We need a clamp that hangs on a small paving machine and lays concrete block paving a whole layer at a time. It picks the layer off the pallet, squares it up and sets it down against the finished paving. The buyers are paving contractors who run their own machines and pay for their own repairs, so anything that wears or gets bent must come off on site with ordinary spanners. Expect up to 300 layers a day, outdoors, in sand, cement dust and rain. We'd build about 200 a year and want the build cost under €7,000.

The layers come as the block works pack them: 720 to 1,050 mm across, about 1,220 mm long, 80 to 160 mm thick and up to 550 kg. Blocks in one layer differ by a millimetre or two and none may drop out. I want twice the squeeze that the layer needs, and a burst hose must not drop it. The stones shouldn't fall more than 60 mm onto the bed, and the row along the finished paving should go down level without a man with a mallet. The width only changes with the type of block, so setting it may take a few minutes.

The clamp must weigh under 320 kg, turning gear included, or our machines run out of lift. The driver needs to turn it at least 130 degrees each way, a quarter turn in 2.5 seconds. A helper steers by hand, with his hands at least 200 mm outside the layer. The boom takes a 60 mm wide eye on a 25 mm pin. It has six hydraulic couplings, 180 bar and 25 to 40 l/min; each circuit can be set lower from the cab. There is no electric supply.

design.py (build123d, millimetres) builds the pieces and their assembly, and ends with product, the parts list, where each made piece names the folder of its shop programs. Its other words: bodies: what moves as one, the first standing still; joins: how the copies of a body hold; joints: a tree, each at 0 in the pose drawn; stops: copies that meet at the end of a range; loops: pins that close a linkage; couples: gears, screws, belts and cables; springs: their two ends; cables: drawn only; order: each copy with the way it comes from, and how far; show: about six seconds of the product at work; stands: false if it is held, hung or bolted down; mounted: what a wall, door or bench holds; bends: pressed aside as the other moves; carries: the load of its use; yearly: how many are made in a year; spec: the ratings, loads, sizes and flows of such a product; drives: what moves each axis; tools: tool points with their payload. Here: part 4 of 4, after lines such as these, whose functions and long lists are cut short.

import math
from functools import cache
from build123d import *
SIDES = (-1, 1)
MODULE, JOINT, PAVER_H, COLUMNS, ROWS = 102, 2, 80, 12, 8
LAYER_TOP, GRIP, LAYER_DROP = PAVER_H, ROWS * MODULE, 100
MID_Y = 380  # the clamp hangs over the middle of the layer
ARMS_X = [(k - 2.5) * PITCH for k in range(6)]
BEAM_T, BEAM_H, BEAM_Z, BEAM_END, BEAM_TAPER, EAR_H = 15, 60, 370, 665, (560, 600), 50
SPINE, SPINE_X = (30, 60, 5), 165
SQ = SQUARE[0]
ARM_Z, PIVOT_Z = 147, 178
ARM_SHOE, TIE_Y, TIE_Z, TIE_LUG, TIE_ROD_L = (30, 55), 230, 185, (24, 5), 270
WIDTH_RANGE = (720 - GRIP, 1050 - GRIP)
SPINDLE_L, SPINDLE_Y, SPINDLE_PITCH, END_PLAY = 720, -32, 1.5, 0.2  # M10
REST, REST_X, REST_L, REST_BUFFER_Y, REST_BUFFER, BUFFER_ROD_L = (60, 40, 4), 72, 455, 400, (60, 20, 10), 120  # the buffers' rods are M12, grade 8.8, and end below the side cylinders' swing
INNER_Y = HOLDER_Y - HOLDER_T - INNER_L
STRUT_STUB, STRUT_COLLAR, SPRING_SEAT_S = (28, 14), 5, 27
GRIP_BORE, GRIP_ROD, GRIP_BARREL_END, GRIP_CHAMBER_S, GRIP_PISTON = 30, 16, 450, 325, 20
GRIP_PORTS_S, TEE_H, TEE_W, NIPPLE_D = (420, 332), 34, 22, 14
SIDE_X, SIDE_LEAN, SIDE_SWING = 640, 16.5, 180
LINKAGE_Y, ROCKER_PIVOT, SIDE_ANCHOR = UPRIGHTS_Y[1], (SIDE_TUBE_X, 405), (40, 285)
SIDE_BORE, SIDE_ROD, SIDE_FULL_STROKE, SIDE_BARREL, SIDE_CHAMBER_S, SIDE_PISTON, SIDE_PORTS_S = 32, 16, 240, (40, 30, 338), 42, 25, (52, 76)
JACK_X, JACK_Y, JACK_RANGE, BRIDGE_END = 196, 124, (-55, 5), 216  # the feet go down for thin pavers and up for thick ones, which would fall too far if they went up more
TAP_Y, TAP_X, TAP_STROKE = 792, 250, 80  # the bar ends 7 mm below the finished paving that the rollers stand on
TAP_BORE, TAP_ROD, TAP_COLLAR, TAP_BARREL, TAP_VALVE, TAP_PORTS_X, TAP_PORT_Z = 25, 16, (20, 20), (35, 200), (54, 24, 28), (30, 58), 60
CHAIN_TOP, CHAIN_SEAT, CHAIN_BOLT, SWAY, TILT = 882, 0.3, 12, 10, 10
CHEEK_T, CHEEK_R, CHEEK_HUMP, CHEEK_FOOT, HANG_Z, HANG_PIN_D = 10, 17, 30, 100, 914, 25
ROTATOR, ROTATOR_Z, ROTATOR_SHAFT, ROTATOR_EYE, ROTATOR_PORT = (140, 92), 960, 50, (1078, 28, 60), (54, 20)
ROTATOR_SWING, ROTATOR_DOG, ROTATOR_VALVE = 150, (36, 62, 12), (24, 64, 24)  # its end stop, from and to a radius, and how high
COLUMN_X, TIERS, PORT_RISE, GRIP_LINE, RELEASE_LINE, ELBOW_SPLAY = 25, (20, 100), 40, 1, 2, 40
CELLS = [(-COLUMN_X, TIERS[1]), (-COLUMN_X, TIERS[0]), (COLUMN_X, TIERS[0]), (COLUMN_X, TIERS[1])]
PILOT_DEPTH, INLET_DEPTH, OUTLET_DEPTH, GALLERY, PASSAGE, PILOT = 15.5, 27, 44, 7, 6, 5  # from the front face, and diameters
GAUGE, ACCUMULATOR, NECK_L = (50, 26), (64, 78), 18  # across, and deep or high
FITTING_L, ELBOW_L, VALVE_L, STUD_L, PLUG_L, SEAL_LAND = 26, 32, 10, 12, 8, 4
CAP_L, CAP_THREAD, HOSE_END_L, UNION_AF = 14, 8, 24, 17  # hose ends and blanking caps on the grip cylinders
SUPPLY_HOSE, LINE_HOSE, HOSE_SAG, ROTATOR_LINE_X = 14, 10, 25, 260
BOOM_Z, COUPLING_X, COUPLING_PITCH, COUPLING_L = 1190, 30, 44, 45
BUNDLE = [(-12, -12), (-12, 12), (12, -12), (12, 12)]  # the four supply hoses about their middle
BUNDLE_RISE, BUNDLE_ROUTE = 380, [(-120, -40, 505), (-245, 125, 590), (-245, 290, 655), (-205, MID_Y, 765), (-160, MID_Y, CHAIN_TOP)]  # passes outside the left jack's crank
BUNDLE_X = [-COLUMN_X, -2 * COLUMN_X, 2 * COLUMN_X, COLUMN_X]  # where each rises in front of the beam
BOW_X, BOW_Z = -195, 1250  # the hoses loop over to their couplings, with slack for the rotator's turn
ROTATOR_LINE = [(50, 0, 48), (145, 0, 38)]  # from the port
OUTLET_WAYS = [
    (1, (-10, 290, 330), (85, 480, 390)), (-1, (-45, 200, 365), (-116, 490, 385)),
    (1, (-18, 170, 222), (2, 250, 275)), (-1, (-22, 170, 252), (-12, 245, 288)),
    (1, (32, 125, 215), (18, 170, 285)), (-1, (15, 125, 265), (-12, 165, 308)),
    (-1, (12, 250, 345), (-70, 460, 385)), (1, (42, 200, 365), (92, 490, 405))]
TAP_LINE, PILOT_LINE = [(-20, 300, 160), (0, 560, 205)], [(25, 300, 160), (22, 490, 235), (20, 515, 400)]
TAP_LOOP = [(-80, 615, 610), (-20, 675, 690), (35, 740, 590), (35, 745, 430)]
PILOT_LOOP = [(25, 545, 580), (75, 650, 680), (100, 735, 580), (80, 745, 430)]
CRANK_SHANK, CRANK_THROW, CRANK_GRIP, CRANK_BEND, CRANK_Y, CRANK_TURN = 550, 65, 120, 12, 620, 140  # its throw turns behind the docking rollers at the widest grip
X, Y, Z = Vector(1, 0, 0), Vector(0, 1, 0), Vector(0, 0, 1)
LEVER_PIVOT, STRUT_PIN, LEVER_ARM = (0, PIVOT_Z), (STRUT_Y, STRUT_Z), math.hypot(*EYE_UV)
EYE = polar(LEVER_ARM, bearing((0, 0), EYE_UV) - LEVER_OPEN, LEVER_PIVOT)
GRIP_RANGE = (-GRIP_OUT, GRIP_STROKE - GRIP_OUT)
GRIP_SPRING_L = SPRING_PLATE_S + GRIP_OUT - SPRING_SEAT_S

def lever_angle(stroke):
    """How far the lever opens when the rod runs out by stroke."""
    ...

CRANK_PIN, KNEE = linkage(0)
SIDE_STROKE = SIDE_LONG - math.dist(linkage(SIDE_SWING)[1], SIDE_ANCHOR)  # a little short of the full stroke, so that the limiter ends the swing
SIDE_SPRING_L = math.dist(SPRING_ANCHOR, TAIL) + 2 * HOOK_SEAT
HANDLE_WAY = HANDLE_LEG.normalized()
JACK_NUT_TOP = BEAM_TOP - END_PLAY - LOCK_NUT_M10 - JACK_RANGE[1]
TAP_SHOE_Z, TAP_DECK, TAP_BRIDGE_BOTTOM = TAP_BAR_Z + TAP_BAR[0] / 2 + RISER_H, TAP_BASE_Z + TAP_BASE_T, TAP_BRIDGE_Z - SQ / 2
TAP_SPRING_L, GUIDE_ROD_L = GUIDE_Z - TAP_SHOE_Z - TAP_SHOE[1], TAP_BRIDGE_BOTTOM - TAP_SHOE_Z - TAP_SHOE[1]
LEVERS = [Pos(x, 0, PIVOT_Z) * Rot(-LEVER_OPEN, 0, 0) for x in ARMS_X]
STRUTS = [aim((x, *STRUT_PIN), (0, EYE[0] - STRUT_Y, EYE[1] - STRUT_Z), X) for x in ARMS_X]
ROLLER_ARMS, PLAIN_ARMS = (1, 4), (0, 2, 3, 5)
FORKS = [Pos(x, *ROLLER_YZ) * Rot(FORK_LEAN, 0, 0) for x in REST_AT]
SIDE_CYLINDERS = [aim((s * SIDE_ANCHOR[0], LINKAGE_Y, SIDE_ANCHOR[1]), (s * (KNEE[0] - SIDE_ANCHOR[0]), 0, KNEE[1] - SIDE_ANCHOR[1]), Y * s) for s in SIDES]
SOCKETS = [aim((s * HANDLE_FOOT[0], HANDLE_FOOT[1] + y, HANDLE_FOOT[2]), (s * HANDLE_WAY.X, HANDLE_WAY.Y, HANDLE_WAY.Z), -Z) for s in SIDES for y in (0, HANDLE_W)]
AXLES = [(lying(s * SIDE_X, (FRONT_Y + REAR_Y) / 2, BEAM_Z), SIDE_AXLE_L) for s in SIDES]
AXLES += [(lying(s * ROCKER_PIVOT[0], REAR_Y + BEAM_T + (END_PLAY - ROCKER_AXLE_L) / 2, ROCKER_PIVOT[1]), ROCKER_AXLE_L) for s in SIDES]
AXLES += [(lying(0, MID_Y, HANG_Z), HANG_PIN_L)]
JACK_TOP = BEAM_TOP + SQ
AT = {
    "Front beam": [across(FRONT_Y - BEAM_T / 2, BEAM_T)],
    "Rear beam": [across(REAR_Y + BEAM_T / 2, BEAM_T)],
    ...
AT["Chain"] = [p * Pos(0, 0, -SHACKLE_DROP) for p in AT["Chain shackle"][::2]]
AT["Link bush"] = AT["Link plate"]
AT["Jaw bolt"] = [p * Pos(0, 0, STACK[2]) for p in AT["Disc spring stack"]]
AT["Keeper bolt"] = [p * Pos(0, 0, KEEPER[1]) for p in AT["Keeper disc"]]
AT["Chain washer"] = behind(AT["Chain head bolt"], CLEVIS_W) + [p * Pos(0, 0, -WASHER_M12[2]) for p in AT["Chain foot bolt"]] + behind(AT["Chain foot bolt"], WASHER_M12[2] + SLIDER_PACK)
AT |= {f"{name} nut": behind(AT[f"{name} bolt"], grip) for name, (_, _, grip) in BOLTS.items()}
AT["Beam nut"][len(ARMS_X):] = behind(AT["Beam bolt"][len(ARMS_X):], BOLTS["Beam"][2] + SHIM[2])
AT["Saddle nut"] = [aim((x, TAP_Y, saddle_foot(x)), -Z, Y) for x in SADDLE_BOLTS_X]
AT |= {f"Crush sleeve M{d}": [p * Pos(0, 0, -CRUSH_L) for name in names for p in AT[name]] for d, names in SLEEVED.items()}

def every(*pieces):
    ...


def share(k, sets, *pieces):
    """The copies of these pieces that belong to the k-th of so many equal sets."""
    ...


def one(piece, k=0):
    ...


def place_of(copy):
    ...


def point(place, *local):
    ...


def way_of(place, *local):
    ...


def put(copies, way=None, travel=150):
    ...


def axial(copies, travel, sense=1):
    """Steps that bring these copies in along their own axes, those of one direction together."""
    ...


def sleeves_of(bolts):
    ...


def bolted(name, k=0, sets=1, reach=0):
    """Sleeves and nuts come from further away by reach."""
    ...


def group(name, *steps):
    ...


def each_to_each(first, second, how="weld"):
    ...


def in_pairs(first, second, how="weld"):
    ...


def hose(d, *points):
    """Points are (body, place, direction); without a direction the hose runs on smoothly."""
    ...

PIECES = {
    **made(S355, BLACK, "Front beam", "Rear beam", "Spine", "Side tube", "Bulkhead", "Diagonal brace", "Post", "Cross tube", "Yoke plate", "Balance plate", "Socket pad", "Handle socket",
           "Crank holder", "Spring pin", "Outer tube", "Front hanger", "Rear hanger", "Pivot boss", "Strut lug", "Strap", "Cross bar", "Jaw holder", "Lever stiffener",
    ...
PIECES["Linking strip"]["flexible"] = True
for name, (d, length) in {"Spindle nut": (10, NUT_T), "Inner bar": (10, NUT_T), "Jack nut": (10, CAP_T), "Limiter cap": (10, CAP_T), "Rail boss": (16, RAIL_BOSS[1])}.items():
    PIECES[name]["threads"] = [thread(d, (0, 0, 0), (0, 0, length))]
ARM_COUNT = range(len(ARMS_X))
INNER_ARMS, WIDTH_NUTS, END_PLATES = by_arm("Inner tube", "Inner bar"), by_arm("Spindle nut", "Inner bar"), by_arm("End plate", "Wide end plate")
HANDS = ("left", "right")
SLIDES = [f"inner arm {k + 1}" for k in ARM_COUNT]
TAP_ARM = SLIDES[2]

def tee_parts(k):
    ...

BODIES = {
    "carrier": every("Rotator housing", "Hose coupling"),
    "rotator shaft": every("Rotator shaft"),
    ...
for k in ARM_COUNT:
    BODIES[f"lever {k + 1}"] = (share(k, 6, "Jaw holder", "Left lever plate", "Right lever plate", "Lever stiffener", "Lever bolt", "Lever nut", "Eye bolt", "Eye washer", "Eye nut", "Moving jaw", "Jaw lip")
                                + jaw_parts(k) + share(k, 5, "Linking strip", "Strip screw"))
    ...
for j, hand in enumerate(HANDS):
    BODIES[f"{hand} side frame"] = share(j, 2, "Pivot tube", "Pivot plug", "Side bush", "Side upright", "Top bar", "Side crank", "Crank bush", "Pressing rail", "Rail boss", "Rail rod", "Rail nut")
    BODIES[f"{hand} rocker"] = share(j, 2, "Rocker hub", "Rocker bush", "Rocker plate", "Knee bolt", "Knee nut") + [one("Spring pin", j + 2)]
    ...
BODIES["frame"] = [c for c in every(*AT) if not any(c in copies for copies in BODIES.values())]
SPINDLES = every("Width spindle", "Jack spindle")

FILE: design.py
# All welds are MAG fillet welds; those round the inner bars are bevelled, welded through and ground at the toes.
JOINS = [
    *each_to_each(every("Spine"), every("Front beam", "Rear beam")), *each_to_each(every("Side tube"), every("Front beam")),
    *in_pairs(every("Bulkhead"), every("Spine")), *in_pairs(every("Bulkhead"), every("Side tube")),
    *in_pairs(2 * every("Diagonal brace"), every("Spine", "Bulkhead")), *in_pairs(every("Post"), 2 * every("Spine")), *in_pairs(every("Post"), 2 * every("Balance plate")),
    *each_to_each(every("Cross tube"), every("Post")[:2]), *each_to_each(every("Yoke plate"), every("Post")[2:] + every("Spring pin")[:2]),
    *in_pairs(every("Socket pad"), 2 * every("Front beam", "Rear beam")), *in_pairs(every("Handle socket"), every("Socket pad")),
    ["Crank holder-1", "Balance plate-2", "weld"], ["Setting crank-1", "Crank holder-1", "rests"],
    *[join for piece in ("Front hanger", "Rear hanger") for join in in_pairs(every(piece), every("Outer tube"))],
    *in_pairs(every("Pivot boss"), every("Front hanger")), *in_pairs(every("Lever bush"), every("Pivot boss"), "press"),
    *in_pairs(every("Spindle nut"), every("Inner tube")), *in_pairs(END_PLATES, INNER_ARMS),
    *in_pairs(every("Rest tube"), every("Wide end plate")), *in_pairs(every("Roller arm"), every("Wide end plate")), *in_pairs(every("Roller sleeve"), every("Roller arm")),
    *[join for piece in ("Spindle head", "Stop nut", "Collar nut", "Thrust nut") for join in in_pairs(every(piece), SPINDLES, "glue")],
    *in_pairs(every("Spring plate", "Rest buffer"), every("Grip cylinder rod", "Buffer rod"), "glue"), *in_pairs(every("Fork web"), every("Roller fork")),
    *in_pairs(every("Jaw upright"), every("Moving jaw", "Fixed jaw")), *in_pairs(every("Jaw lip"), every("Moving jaw")),
    *in_pairs(every("Strut foot"), every("Spring tube")),
    *in_pairs(every("Side bush"), every("Pivot plug"), "press"), *in_pairs(every("Guide bush"), 2 * every("Guide tube"), "press"),
    *in_pairs(every("Limiter cap"), every("Limiter tube")),
    *each_to_each(every("Jack bridge"), every("Jack sleeve", "Pointer")), *in_pairs(every("Jack nut", "Jack foot"), 2 * every("Jack leg")),
    *each_to_each(every("Filler tube"), every("Filler post")), *in_pairs(every("Filler pad"), every("Filler post")),
    *each_to_each(every("Tap-down base"), every("Spring cup")), *in_pairs(every("Guide tube"), every("Spring cup")),
    *each_to_each(every("Tap-down bar"), every("Shoe riser")), *in_pairs(every("Tap-down shoe"), every("Shoe riser")),
    *each_to_each(every("Crossbeam cheek"), every("Crossbeam web")), *in_pairs(every("Hanger boss"), every("Crossbeam cheek")),
    *in_pairs(every("Clevis block"), 2 * every("Crossbeam cheek")), *in_pairs(every("Clevis plate"), every("Clevis block")),
    *in_pairs(every("Arm shoe", "Tie lug"), 2 * every("Outer tube")), *in_pairs(every("Link bush", "Crank bush"), every("Link plate", "Side crank"), "press"),
]
for k in ARM_COUNT:
    plates = share(k, 6, "Left lever plate", "Right lever plate")
    JOINS += each_to_each(share(k, 6, "Strut lug"), [one("Outer tube", k)]) + each_to_each(plates, [one("Jaw holder", k)]) + in_pairs(share(k, 6, "Lever stiffener"), plates)
for j in range(2):
    JOINS += each_to_each(share(j, 2, "Pivot plug", "Side upright", "Side crank"), [one("Pivot tube", j)]) + each_to_each(share(j, 2, "Side upright"), [one("Top bar", j)])
    JOINS += each_to_each([one("Side crank", j)], [share(j, 2, "Side upright")[1]])
    JOINS += each_to_each(share(j, 2, "Rail boss"), [one("Pressing rail", j)]) + each_to_each(share(j, 2, "Link plate"), [one("Link spacer", j)])
    JOINS += each_to_each(share(j, 2, "Rocker plate"), [one("Rocker hub", j), one("Spring pin", j + 2)]) + each_to_each(share(j, 2, "Rocker bush"), [one("Rocker hub", j)], "press")


def joint(name, kind, on, moves, at, axis, limits=None, **words):
    return {"name": name, "type": kind, "on": on, "moves": moves, "at": at, "axis": axis} | ({"range": limits} if limits else {}) | words


def piston_force(bar, bore, rod_d=0):
    return round(bar / 10 * math.pi / 4 * (bore ** 2 - rod_d ** 2), -1)


GRIP_BAR, SUPPLY_BAR, TURN = 85, 180, SPINDLE_PITCH / 360
EMPTY = {"layer": LAYER_DROP}  # width and height are set, and jaws and tap-down run their whole way, with no pavers in the clamp

JOINTS = [
    joint("rotate", "hinge", "carrier", "rotator shaft", (0, MID_Y, ROTATOR_Z), Z, (-ROTATOR_SWING, ROTATOR_SWING)),
    joint("tilt", "hinge", "rotator shaft", "crossbeam", (0, MID_Y, HANG_Z), Y, (-TILT, TILT), holds_by="load"),
    *[joint(f"shackle {k + 1}", "hinge", "crossbeam", f"shackle {k + 1}", place.position, Y) for k, place in enumerate(AT["Chain shackle"][::2])],
    joint("sway", "hinge", "shackle 1", "chain 1", AT["Chain"][0].position, X, (-SWAY, SWAY), holds_by="load"),
    joint("chain foot", "hinge", "chain 1", "frame", AT["Chain shackle"][1].position, X),
    *[joint(f"chain {k + 1}", "hinge", f"shackle {k + 1}", f"chain {k + 1}", AT["Chain"][k].position, X) for k in (1, 2, 3)],
    joint("tap-down", "slide", TAP_ARM, "tap-down", (0, TAP_Y, TAP_DECK), -Z, (0, TAP_STROKE), after=EMPTY),
    joint("layer", "slide", "frame", "layer", (0, MID_Y, 0), -Z, (0, LAYER_DROP), comes_out=True, holds_by=["Moving jaw-3", "Paver layer-1"]),
]
# The arms are cranked in turn, so that the tap-down bar stays between the rest buffers and the end plates, and the outer jaws in front of the rollers.
WIDTHS = {body: f"width {k + 1}" for k, body in enumerate(SLIDES)}
SET_FIRST = {"width 3": {f"width {n}": 180 for n in (1, 2, 5, 6)} | {"width 4": WIDTH_RANGE[1]}, "width 4": {"width 3": WIDTH_RANGE[0]}, "width 2": {"width 3": -40}, "width 5": {"width 3": -40},
             "width 1": {"width 3": -40, "width 2": 140}, "width 6": {"width 3": -40, "width 5": 140}}
for k, (body, name) in enumerate(WIDTHS.items()):
    JOINTS.append(joint(name, "slide", "frame", body, (ARMS_X[k], INNER_Y, ARM_Z), Y, WIDTH_RANGE, after=EMPTY | SET_FIRST[name], holds_by=[WIDTH_NUTS[k], one("Width spindle", k)]))
# Oil only lifts the tap-down, and its springs press it down with 800 N, and still with 360 N on a flush paver. A side cylinder's "rated" is its pull and its "peak" its push
DRIVES = [
    {"joint": "rotate", "by": every("Rotator housing", "Rotator shaft"), "rated": 350, "peak": 350, "speed": 90},
    {"joint": "tap-down", "by": every("Tap-down cylinder barrel", "Tap-down cylinder rod"), "rated": piston_force(GRIP_BAR, TAP_ROD), "peak": piston_force(GRIP_BAR, TAP_ROD), "speed": 100},
]
LOOPS, COUPLES = [{"between": [f"chain {k + 1}", "frame"], "at": AT["Chain shackle"][2 * k + 1].position, "axis": X} for k in (1, 2, 3)], []
STOPS = [{"joint": WIDTHS[SLIDES[k]], "at": end, "between": [WIDTH_NUTS[k], one(stop, k)]} for k in ARM_COUNT for end, stop in zip(WIDTH_RANGE, ("Collar nut", "Stop nut"))]
STOPS += [{"joint": "rotate", "at": s * ROTATOR_SWING, "between": every("Rotator shaft", "Rotator housing")} for s in SIDES]
SPRINGS = [{"copy": c, "from": ["tap-down", place_of(c).position], "to": [TAP_ARM, point(place_of(c), 0, 0, TAP_SPRING_L)]} for c in every("Tap-down spring")]
for k, x in enumerate(ARMS_X):
    n, force = k + 1, piston_force(GRIP_BAR, GRIP_BORE, GRIP_ROD)
    JOINTS += [
        joint(f"jaw {n}", "hinge", "frame", f"lever {n}", (x, *LEVER_PIVOT), -X, (lever_angle(GRIP_RANGE[1]), lever_angle(GRIP_RANGE[0]))),
        joint(f"strut {n}", "hinge", "frame", f"strut {n}", (x, *STRUT_PIN), X),
        joint(f"grip {n}", "slide", f"strut {n}", f"grip rod {n}", point(STRUTS[k], 0, 0, GRIP_BARREL_END), way_of(STRUTS[k], 0, 0, 1), GRIP_RANGE, after=EMPTY),
        joint(f"spindle {n}", "hinge", "frame", f"spindle {n}", (x, 0, ARM_Z), Y),
    ]
    LOOPS.append({"between": [f"grip rod {n}", f"lever {n}"], "at": (x, *EYE), "axis": X})
    DRIVES.append({"joint": f"grip {n}", "by": share(k, 6, "Grip cylinder barrel", "Grip cylinder rod"), "rated": force, "peak": force, "speed": 80})
    COUPLES.append({"follows": f"spindle {n}", "drive": WIDTHS[SLIDES[k]], "ratio": -1 / TURN, "between": [one("Width spindle", k), WIDTH_NUTS[k]]})
    SPRINGS.append({"copy": one("Grip spring", k), "from": [f"strut {n}", point(STRUTS[k], 0, 0, SPRING_SEAT_S)], "to": [f"grip rod {n}", point(STRUTS[k], 0, 0, SPRING_SEAT_S + GRIP_SPRING_L)]})
for j, (s, hand) in enumerate(zip(SIDES, HANDS)):
    spot = lambda xz: (s * xz[0], LINKAGE_Y, xz[1])
    JOINTS += [
        joint(f"{hand} side frame", "hinge", "frame", f"{hand} side frame", spot((SIDE_X, BEAM_Z)), Y * s, (0, SIDE_SWING)),
        joint(f"{hand} rocker", "hinge", "frame", f"{hand} rocker", spot(ROCKER_PIVOT), Y * s),
        joint(f"{hand} link", "hinge", f"{hand} rocker", f"{hand} link", spot(KNEE), Y * s),
        joint(f"{hand} barrel", "hinge", "frame", f"{hand} barrel", spot(SIDE_ANCHOR), Y * s),
        joint(f"{hand} press", "slide", f"{hand} barrel", f"{hand} rod", point(SIDE_CYLINDERS[j], 0, 0, SIDE_BARREL[2]), way_of(SIDE_CYLINDERS[j], 0, 0, -1), (0, SIDE_STROKE)),
        joint(f"{hand} jack", "slide", "frame", f"{hand} jack", (s * JACK_X, JACK_Y, JACK_NUT_TOP), Z, JACK_RANGE, after=EMPTY),
        joint(f"{hand} jack spindle", "hinge", "frame", f"{hand} jack spindle", (s * JACK_X, JACK_Y, JACK_TOP), Z, (-JACK_RANGE[1] / TURN, -JACK_RANGE[0] / TURN), after=EMPTY, holds_by=share(j, 2, "Jack nut", "Jack spindle")),
        joint(f"{hand} roller", "hinge", SLIDES[ROLLER_ARMS[j]], f"{hand} roller", FORKS[j].position, X),
    ]
    LOOPS += [{"between": [f"{hand} link", f"{hand} side frame"], "at": spot(CRANK_PIN), "axis": Y}, {"between": [f"{hand} rod", f"{hand} rocker"], "at": spot(KNEE), "axis": Y}]
    DRIVES.append({"joint": f"{hand} press", "by": share(j, 2, "Side cylinder barrel", "Side cylinder rod"), "rated": piston_force(SUPPLY_BAR, SIDE_BORE, SIDE_ROD), "peak": piston_force(SUPPLY_BAR, SIDE_BORE), "speed": 100})
    COUPLES.append({"follows": f"{hand} jack", "drive": f"{hand} jack spindle", "ratio": -TURN, "between": share(j, 2, "Jack nut", "Jack spindle")})
    STOPS += [{"joint": f"{hand} jack", "at": end, "between": [one("Jack nut", j), one(stop, j + 6)]} for end, stop in zip(JACK_RANGE, ("Stop nut", "Collar nut"))]
    STOPS.append({"joint": f"{hand} side frame", "at": SIDE_SWING, "between": [share(j, 2, "Side upright")[-1], one("Rubber stop", j)]})
    SPRINGS += [{"copy": c, "from": ["frame", place_of(c).position], "to": [f"{hand} rocker", point(place_of(c), 0, 0, SIDE_SPRING_L)]} for c in share(j, 2, "Side spring")]


def keepers(k):
    return axial(share(k, len(AXLES), "Keeper disc"), 10) + axial(share(k, len(AXLES), "Keeper bolt"), 28)


def jaw_steps(k):
    return [*axial(share(k, 12, "Clamp bar"), 20), *axial(share(k, 12, "Disc spring stack"), 20), *axial(share(k, 12, "Jaw bolt"), 70)]


def arm_steps(k):
    """One clamp arm is built complete on the bench."""
    n, c, lever, strut = k + 1, lambda piece: one(piece, k), lambda *v: way_of(LEVERS[k], *v), way_of(STRUTS[k], 0, 0, 1)
    lugs, stiffeners = share(k, 6, "Strut lug"), share(k, 6, "Lever stiffener")
    plug = [put(WIDTH_NUTS[k], -Y, 30)] if k in PLAIN_ARMS else []
    extras = [put(one(piece, ROLLER_ARMS.index(k)), way, 50) for piece, way in (("Rest tube", -Y), ("Roller arm", Y), ("Roller sleeve", Y))] if k in ROLLER_ARMS else []
    return [
        group(f"spindle {n}", put(c("Width spindle")), put(c("Stop nut"), -Y, SPINDLE_L), put(c("Jam nut"), Y, 25), put(c("Spindle head"), Y, 20)),
        group(f"inner arm {n}", put(INNER_ARMS[k]), *plug, put(END_PLATES[k], Y, 30), *extras, put(f"@spindle {n}", Y, 900), put(c("Collar nut"), -Y, 70)),
        group(f"lever {n}", put(c("Jaw holder")), put(c("Left lever plate"), lever(0, 1, 0), 30), put(c("Right lever plate"), lever(0, 1, 0), 30), put(stiffeners[0], -X, 30), put(stiffeners[1], X, 30)),
        group(f"grip cylinder {n}", put(share(k, 6, "Grip cylinder barrel", "Grip cylinder rod")), put(c("Spring plate"), -strut, 20), *axial(tee_parts(k), 15)),
        group(f"strut {n}", put(c("Spring tube")), put(c("Strut foot"), -strut, 20), put(c("Grip spring"), strut, 300), put(f"@grip cylinder {n}", strut, 100), *axial(share(k, 6, "Barrel screw"), 15)),
        group(f"moving jaw {n}", put(c("Moving jaw")), put(c("Jaw upright"), lever(0, 0, 1), 30), put(c("Jaw lip"), lever(0, 0, 1), 30)),
        group(f"fixed jaw {n}", put(c("Fixed jaw")), put(one("Jaw upright", k + 6), Z, 30)),
        group(f"arm {n}", put(c("Outer tube")), put(c("Front hanger"), -Y, 30), put(c("Rear hanger"), Z, 30), put(lugs[0], -X, 30), put(lugs[1], X, 30), put(c("Pivot boss"), X, 50),
              put(c("Arm shoe"), -Z, 20), put(c("Tie lug"), X * SIDES[k % 2], 20), put(c("Lever bush"), X, 50), put(f"@inner arm {n}", Y, 700), put(c("Thrust washer"), -Y, 25), put(c("Thrust nut"), -Y, 25),
              put(f"@lever {n}", -Y, 200), *bolted("Lever", k, 6), put(f"@strut {n}", Z, 150), *bolted("Strut", k, 6), *axial([c("Eye washer")], 10), *bolted("Eye", k, 6),
              put(f"@moving jaw {n}", lever(0, -1, 0), 100), *jaw_steps(k), put(f"@fixed jaw {n}", Y, 100), *jaw_steps(k + 6)),
        put(f"@arm {n}", -Z, 350),
    ]


def side_steps(j):
    s, hand, c, bushes = SIDES[j], HANDS[j], lambda piece: one(piece, j), share(j, 2, "Link bush")
    up, nuts, plates, links = way_of(AT["Side upright"][3 * j], 0, 0, 1), share(j, 2, "Rail nut"), share(j, 2, "Rocker plate"), share(j, 2, "Link plate")
    return [
        group(f"{hand} rail", put(c("Pressing rail")), put(share(j, 2, "Rail boss"), X * -s, 30), put(share(j, 2, "Rail rod"), X * -s, 30), put(nuts[:2], X * -s, 100)),
        group(f"{hand} side frame", put(c("Pivot tube")), put(c("Side crank"), Y, 140), *axial(share(j, 2, "Pivot plug"), 30, -1), put(share(j, 2, "Side upright"), up, 30),
              put(c("Top bar"), Z, 30), *axial(share(j, 2, "Side bush"), 30, -1), put(c("Crank bush"), -Y, 20), put(f"@{hand} rail", X * s, 100), put(nuts[2:], X * -s, 40)),
        group(f"{hand} rocker", put(c("Rocker hub")), put(plates[0], -Y, 30), put(plates[1], Y, 120), put(one("Spring pin", j + 2), -Y, 100), *axial(share(j, 2, "Rocker bush"), 30, -1)),
        group(f"{hand} link", put(links[0]), put(c("Link spacer"), Y, 30), put(links[1], Y, 30), put(bushes[0], -Y, 15), put(bushes[1], Y, 15)),
        put(share(j, 2, "Side cylinder barrel", "Side cylinder rod"), X * s, 650), *bolted("Anchor", j, 2),
        put(f"@{hand} rocker", Z, 250), put(c("Rocker axle"), Y, 180), *keepers(j + 2),
        put(f"@{hand} side frame", X * s, 200), put(c("Side axle"), -Y, 700), *keepers(j),
        put(f"@{hand} link", X * s, 150), *bolted("Knee", j, 2), *bolted("Crank", j, 2), put(share(j, 2, "Side spring"), Z, 60),
    ]


def jack_steps(j):
    hand, c = HANDS[j], lambda piece: one(piece, j)
    return [
        group(f"{hand} jack spindle", put(c("Jack spindle")), put(one("Stop nut", j + 6), -Z, 40)),
        group(f"{hand} jack", put(c("Jack leg")), put(c("Jack nut"), Z, 20), put(c("Jack foot"), -Z, 20), put(f"@{hand} jack spindle", -Z, 380), put(one("Collar nut", j + 6), Z, 60)),
        put(f"@{hand} jack", -Z, 380), put(one("Thrust washer", j + 6), Z, 20), put(one("Spindle head", j + 6), Z, 20),
    ]


def roller_steps(j):
    hand, up, back = HANDS[j], way_of(FORKS[j], 0, 0, 1), way_of(FORKS[j], 0, 1, 0)
    return [
        group(f"{hand} fork", put(one("Roller fork", j)), put(one("Fork web", j), back, 40)), put(f"@{hand} fork", back, 60), put(share(j, 2, "Setting nut"), back, 60),
        put(one("Setting screw", j), up, 165), put(one("Docking roller", j), -up, 70), *bolted("Roller", j, 2),
    ]


UPPER_INLETS = [one("Elbow fitting", k) for k, (_, z) in enumerate(CELLS) if z == TIERS[1]]


def block_steps(block, rear):
    """A valve block gets its plugs, valves and fittings on the bench; the upper inlets follow the block's screws."""
    on = lambda *pieces: [copy for copy in every(*pieces) if (place_of(copy).position.Y > MID_Y) == rear and copy not in UPPER_INLETS]
    return [put(block), *axial(on("Gallery plug"), 10), *axial(on("Load-holding valve", "Throttle valve", "Relief valve"), 40), *axial(on("Elbow fitting", "Straight fitting"), 15)]


ORDER = [
    put("Front beam-1"), put(every("Spine", "Side tube"), Y, 30), put(every("Bulkhead"), Z, 100), put("Rear beam-1", Y, 30), put(every("Diagonal brace"), Z, 100), put(every("Post"), Z, 30), put("Cross tube-1", Z, 80),
    put(every("Yoke plate"), Z, 300), put(every("Spring pin")[:2], Y, 90), put("Balance plate-1", -X, 30), put("Balance plate-2", X, 30), put("Crank holder-1", X, 30),
    put(every("Socket pad"), Z, 30), put(every("Handle socket"), Z, 30),
    group("main valve block", *block_steps("Main valve block-1", False)), put("@main valve block", -Z, 190),
    group("tap-down valve block", *block_steps("Tap-down valve block-1", True), put("Pressure gauge-1", Z, 15), put("Accumulator-1", Z, 15)), put("@tap-down valve block", Z, 120), *axial(every("Block screw"), 35), *axial(UPPER_INLETS, 15),
    *[step for k in ARM_COUNT for step in arm_steps(k)], *[put(copy, Z, 60) for copy in every("Beam shim")], *[step for k, x in enumerate(2 * ARMS_X) for step in bolted("Beam", k, 2 * len(ARMS_X), 100 * (abs(x) < SPINE_X))],
    put(every("Tie spacer"), Z, 25), *[put(copy, -X, TIE_ROD_L) for copy in every("Tie rod")[::-1]], *axial(every("Tie nut"), 17),
    put(every("Strap"), -Y, 30), *bolted("Strap"), put("Cross bar-1", Y, 30), *[step for k in ARM_COUNT for step in bolted("Cross bar", k, len(ARMS_X))],
    put(every("Linking strip"), way_of(LEVERS[0], 0, -1, 0), 30), *axial(every("Strip screw"), 15),
    put(every("Buffer sleeve"), Z, REST[1]), put(every("Buffer rod"), -Z, 120), put(every("Buffer nut")[::2], -Z, 30), put(every("Rest buffer"), -Z, 15), put(every("Buffer nut")[1::2], Z, 75),
    group("jack bridge", put("Jack bridge-1"), put(every("Jack sleeve"), -Z, 30), put("Pointer-1", Z, 30)), put("@jack bridge", Z, 200), *bolted("Bridge"),
    group("filler bar", put("Filler tube-1"), put(every("Filler post"), Z, 30), put(every("Filler pad"), Z, 30), *bolted("Stone")), put("@filler bar", X, 160), *bolted("Filler"),
    *jack_steps(0), *jack_steps(1), *side_steps(0), *side_steps(1),
    *[step for j, hand in enumerate(HANDS) for step in (
        group(f"{hand} limiter", put(one("Limiter tube", j)), *axial([one("Limiter cap", j)], 20), *axial([one("Limiter lock nut", j)], 20), *axial([one("Rubber stop", j)], 40)),
        put(f"@{hand} limiter", X * SIDES[j], 120))], *bolted("Limiter"),
    group("tap-down bar", put("Tap-down bar-1"), put(every("Shoe riser"), Z, 30), put(every("Tap-down shoe"), Z, 30), put(every("Guide rod"), Z, 30), put(every("Shoe bolt"), -Z, 30), put(every("Tap-down spring"), Z, GUIDE_ROD_L)),
    group("tap-down base", put("Tap-down base-1"), put(every("Spring cup"), Z, 30), put(every("Guide tube"), Z, 30), *axial(every("Guide bush"), 105, -1),
          put(every("Tap-down cylinder barrel", "Tap-down cylinder rod"), Z, 30), put("Cylinder bolt-1", -Z, 30)),
    put(every("Saddle")[:2], Z, 80), put(every("Saddle")[2:4], Z, 80), {"put": ["@tap-down bar"], "path": [Y * -50, Z * -500]}, put("@tap-down base", Z, 380),
    {"put": every("Saddle sleeve"), "path": [Y * -25, Z * -200]}, put(every("Saddle")[4:], -Z, 30), *bolted("Saddle"),
    put("Tap-down bridge-1", Z, 30), put(sleeves_of("Tap-down"), Z, SQ), put(every("Tap-down bolt"), Z, 55), *roller_steps(0), *roller_steps(1),
    put(every("Slider plate"), Z, 100), *bolted("Slider"), *[put(share(k, 4, "Chain", "Chain shackle"), Z, 50) for k in range(4)],
    *axial(every("Chain washer")[4:], 10), *bolted("Chain foot"),
    group("crossbeam", put("Crossbeam cheek-1"), put(every("Crossbeam web") + ["Hanger boss-1"], Y, 30), put("Hanger boss-2", Y, 30), put("Crossbeam cheek-2", Y, 30),
          put(every("Clevis block"), Z, 40), put(every("Clevis plate"), Z, 40)),
    put("@crossbeam", Z, 60), *axial(every("Chain washer")[:4], 10), *bolted("Chain head"),
    put(every("Rotator housing", "Rotator shaft"), Z, 80), put("Hanger pin-1", -Y, 140), *keepers(4),
    put("Left handle-1", way_of(SOCKETS[0], 0, 0, 1), 120), put("Right handle-1", HANDLE_WAY, 120), *bolted("Handle"),
    put("Setting crank-1", Z, CRANK_SHANK), put(every("Hose coupling"), Z, 50), put("Paver layer-1", -Z, 100),
]


def nipple(copy):
    """Where a hose leaves a fitting of the blocks."""
    place = place_of(copy)
    return ("frame", point(place, FITTING_L, 0, ELBOW_L), way_of(place, 1, 0, 0)) if copy.startswith("Elbow") else ("frame", point(place, 0, 0, FITTING_L), way_of(place, 0, 0, 1))


def entering(end):
    return end[0], end[1], -end[2]


def tee(k, line, side, way):
    return f"strut {k + 1}", point(STRUTS[k], side * (TEE_W - CAP_THREAD + HOSE_END_L), TEE_H, GRIP_PORTS_S[line]), X * way


# Supply: oil from the carrier, 180 bar and 25 to 40 l/min; its valves spring back to neutral, so the driver stops every move by letting go. Nothing is electric.
#   Grip line, set to 85 bar on the carrier: coupling 2, the load-holding valve, then from cylinder to cylinder to the check valve on the rear port of all six.
#     Behind the load-holding valve the relief valve spills into the release line at 90 bar, whatever the carrier or a swapped hose gives.
#     A branch runs to the tap-down block, where the gauge shows the grip and the accumulator keeps it up (22 cm3, or 7 mm on all six rods, as the stones bed in);
#     from there it lifts the tap-down through a throttle and that cylinder's own check valve.
#   Release line, 85 bar: coupling 3, the load-holding valve's pilot, a throttle, then to the front port of all six and the pilots of all seven cylinders' check valves.
#     So a burst hose leaves the jaws shut and the tap-down up.
#   Side frames down and up, 180 bar: couplings 1 and 4, a throttle each, then to the rod and piston ports of both side cylinders.
#   Rotator, 180 bar: couplings 5 and 6, then the valve on its ports, which passes 1.8 l/min (90 degrees a second) and cushions a stop.
HOSES = []
for k, (dx, dy) in enumerate(BUNDLE):
    start = nipple(one("Elbow fitting", k))
    route = [Vector(p) + (Vector(dx, 0, -dy) if 0 < p[1] < MID_Y else Vector(dx, dy)) for p in BUNDLE_ROUTE]
    bow, end = Vector(BOW_X + dx, MID_Y + dy, BOW_Z), point(AT["Hose coupling"][k], 0, 0, COUPLING_L)
    crown = (bow + end) / 2 + Z * (end.X - bow.X) / 2
    HOSES.append(hose(SUPPLY_HOSE, start, ("frame", (BUNDLE_X[k], start[1].Y, BUNDLE_RISE), Z), *[("frame", p) for p in route[:-1]],
                      ("crossbeam", route[-1], Z), ("crossbeam", bow, Z), ("carrier", crown, X), ("carrier", end, -Z)))
for k, (s, *route) in enumerate(OUTLET_WAYS):
    line, j = k // 2, SIDES.index(s)
    if line in (GRIP_LINE, RELEASE_LINE):
        end = tee(2 + j, line == GRIP_LINE, -s, s)
    else:
        end = f"{HANDS[j]} barrel", point(SIDE_CYLINDERS[j], 0, SIDE_BARREL[0], SIDE_PORTS_S[line == 0]), way_of(SIDE_CYLINDERS[j], 0, -1, 0)
    HOSES.append(hose(LINE_HOSE, nipple(one("Straight fitting", k)), *[("frame", p) for p in route], end))
for j, s in enumerate(SIDES):
    port = Vector(ROTATOR_PORT[0], MID_Y + s * ROTATOR_PORT[1], ROTATOR_Z + ROTATOR[1] + ROTATOR_VALVE[2] + NECK_L)
    HOSES.append(hose(LINE_HOSE, ("carrier", port, Z), *[("carrier", port + Vector(p), X) for p in ROTATOR_LINE], ("carrier", AT["Hose coupling"][4 + j].position, Z)))
    arms = (2, 1, 0) if s < 0 else (3, 4, 5)
    for line in range(2):
        for a, b in zip(arms, arms[1:]):
            sag = Z * (-HOSE_SAG if a == arms[0] else HOSE_SAG)
            HOSES.append(hose(LINE_HOSE, tee(a, line, s, s), ("frame", (tee(a, line, s, s)[1] + tee(b, line, -s, s)[1]) / 2 + sag, X * s), tee(b, line, -s, s)))
HOSES.append(hose(LINE_HOSE, nipple("Elbow fitting-6"), *[("frame", p) for p in TAP_LINE], entering(nipple("Straight fitting-9"))))
for fitting, way, loop, x in zip(("Elbow fitting-5", "Elbow fitting-7"), ([], PILOT_LINE), (TAP_LOOP, PILOT_LOOP), TAP_PORTS_X):
    HOSES.append(hose(LINE_HOSE, nipple(fitting), *[("frame", p) for p in way], *zip(2 * ["frame"] + 2 * [TAP_ARM], loop, (Z, Y, -Z, -Z)), (TAP_ARM, (x, TAP_Y, TAP_DECK + TAP_PORT_Z), -Z)))


def flow(bar, inlet, outlet):
    inside = lambda copy: nipple(copy)[1] - nipple(copy)[2] * 2
    return {"of": "oil", "bar": bar, "in": inside(inlet), "out": inside(outlet), "bore": PASSAGE - 2}


FLOWS = [flow(GRIP_BAR if k // 2 in (GRIP_LINE, RELEASE_LINE) else SUPPLY_BAR, one("Elbow fitting", k // 2), one("Straight fitting", k)) for k in range(len(OUTLET_WAYS))]
FLOWS += [flow(GRIP_BAR, one("Elbow fitting", GRIP_LINE), "Elbow fitting-6"), flow(GRIP_BAR, one("Elbow fitting", RELEASE_LINE), "Elbow fitting-7"), flow(GRIP_BAR, "Straight fitting-9", "Elbow fitting-5")]


def jaws_at(stroke):
    return {f"grip {k + 1}": stroke for k in ARM_COUNT}


def side_frames_at(stroke):
    return {f"{hand} press": stroke for hand in HANDS}


product = {
    "name": "Hydraulic paver laying clamp, six-arm gripper",
    "yearly": 200,
    "pieces": PIECES,
    "bodies": BODIES,
    "joins": JOINS,
    "joints": JOINTS,
    "loops": LOOPS,
    "couples": COUPLES,
    "stops": STOPS,
    "springs": SPRINGS,
    # A strip bears only on the next jaw's back, so it links the two in one direction
    "bends": [[strip, one(piece, k + 1)] for k, strip in enumerate(every("Linking strip")) for piece in ("Jaw lip", "Moving jaw")],
    "drives": DRIVES,
    # The tool point is the middle of the gripped layer
    "tools": [{"on": "Paver layer-1", "at": (0, MID_Y, PAVER_H / 2), "payload_kg": 550}],
    "cables": HOSES,
    "order": ORDER,
    "show": [
        {"move": side_frames_at(SIDE_STROKE), "seconds": 1.3},
        {"move": side_frames_at(0), "seconds": 1},
        {"move": {"rotate": 45, "sway": 3}, "seconds": 1},
        {"move": jaws_at(GRIP_RANGE[0]) | {"tap-down": TAP_STROKE, "layer": TAP_STROKE, "sway": 0}, "seconds": 1.2},
        {"move": jaws_at(0) | {"tap-down": 0, "layer": 0}, "seconds": 1},
        {"move": {"rotate": 0}, "seconds": 1},
    ],
    "carries": [{"on": every("Moving jaw", "Fixed jaw"), "newtons": 5400}],
    "stands": False,
    "mounted": every("Rotator housing", "Hose coupling"),
    "spec": {"grams": 244000, "use": "outdoor", "flows": FLOWS},
}
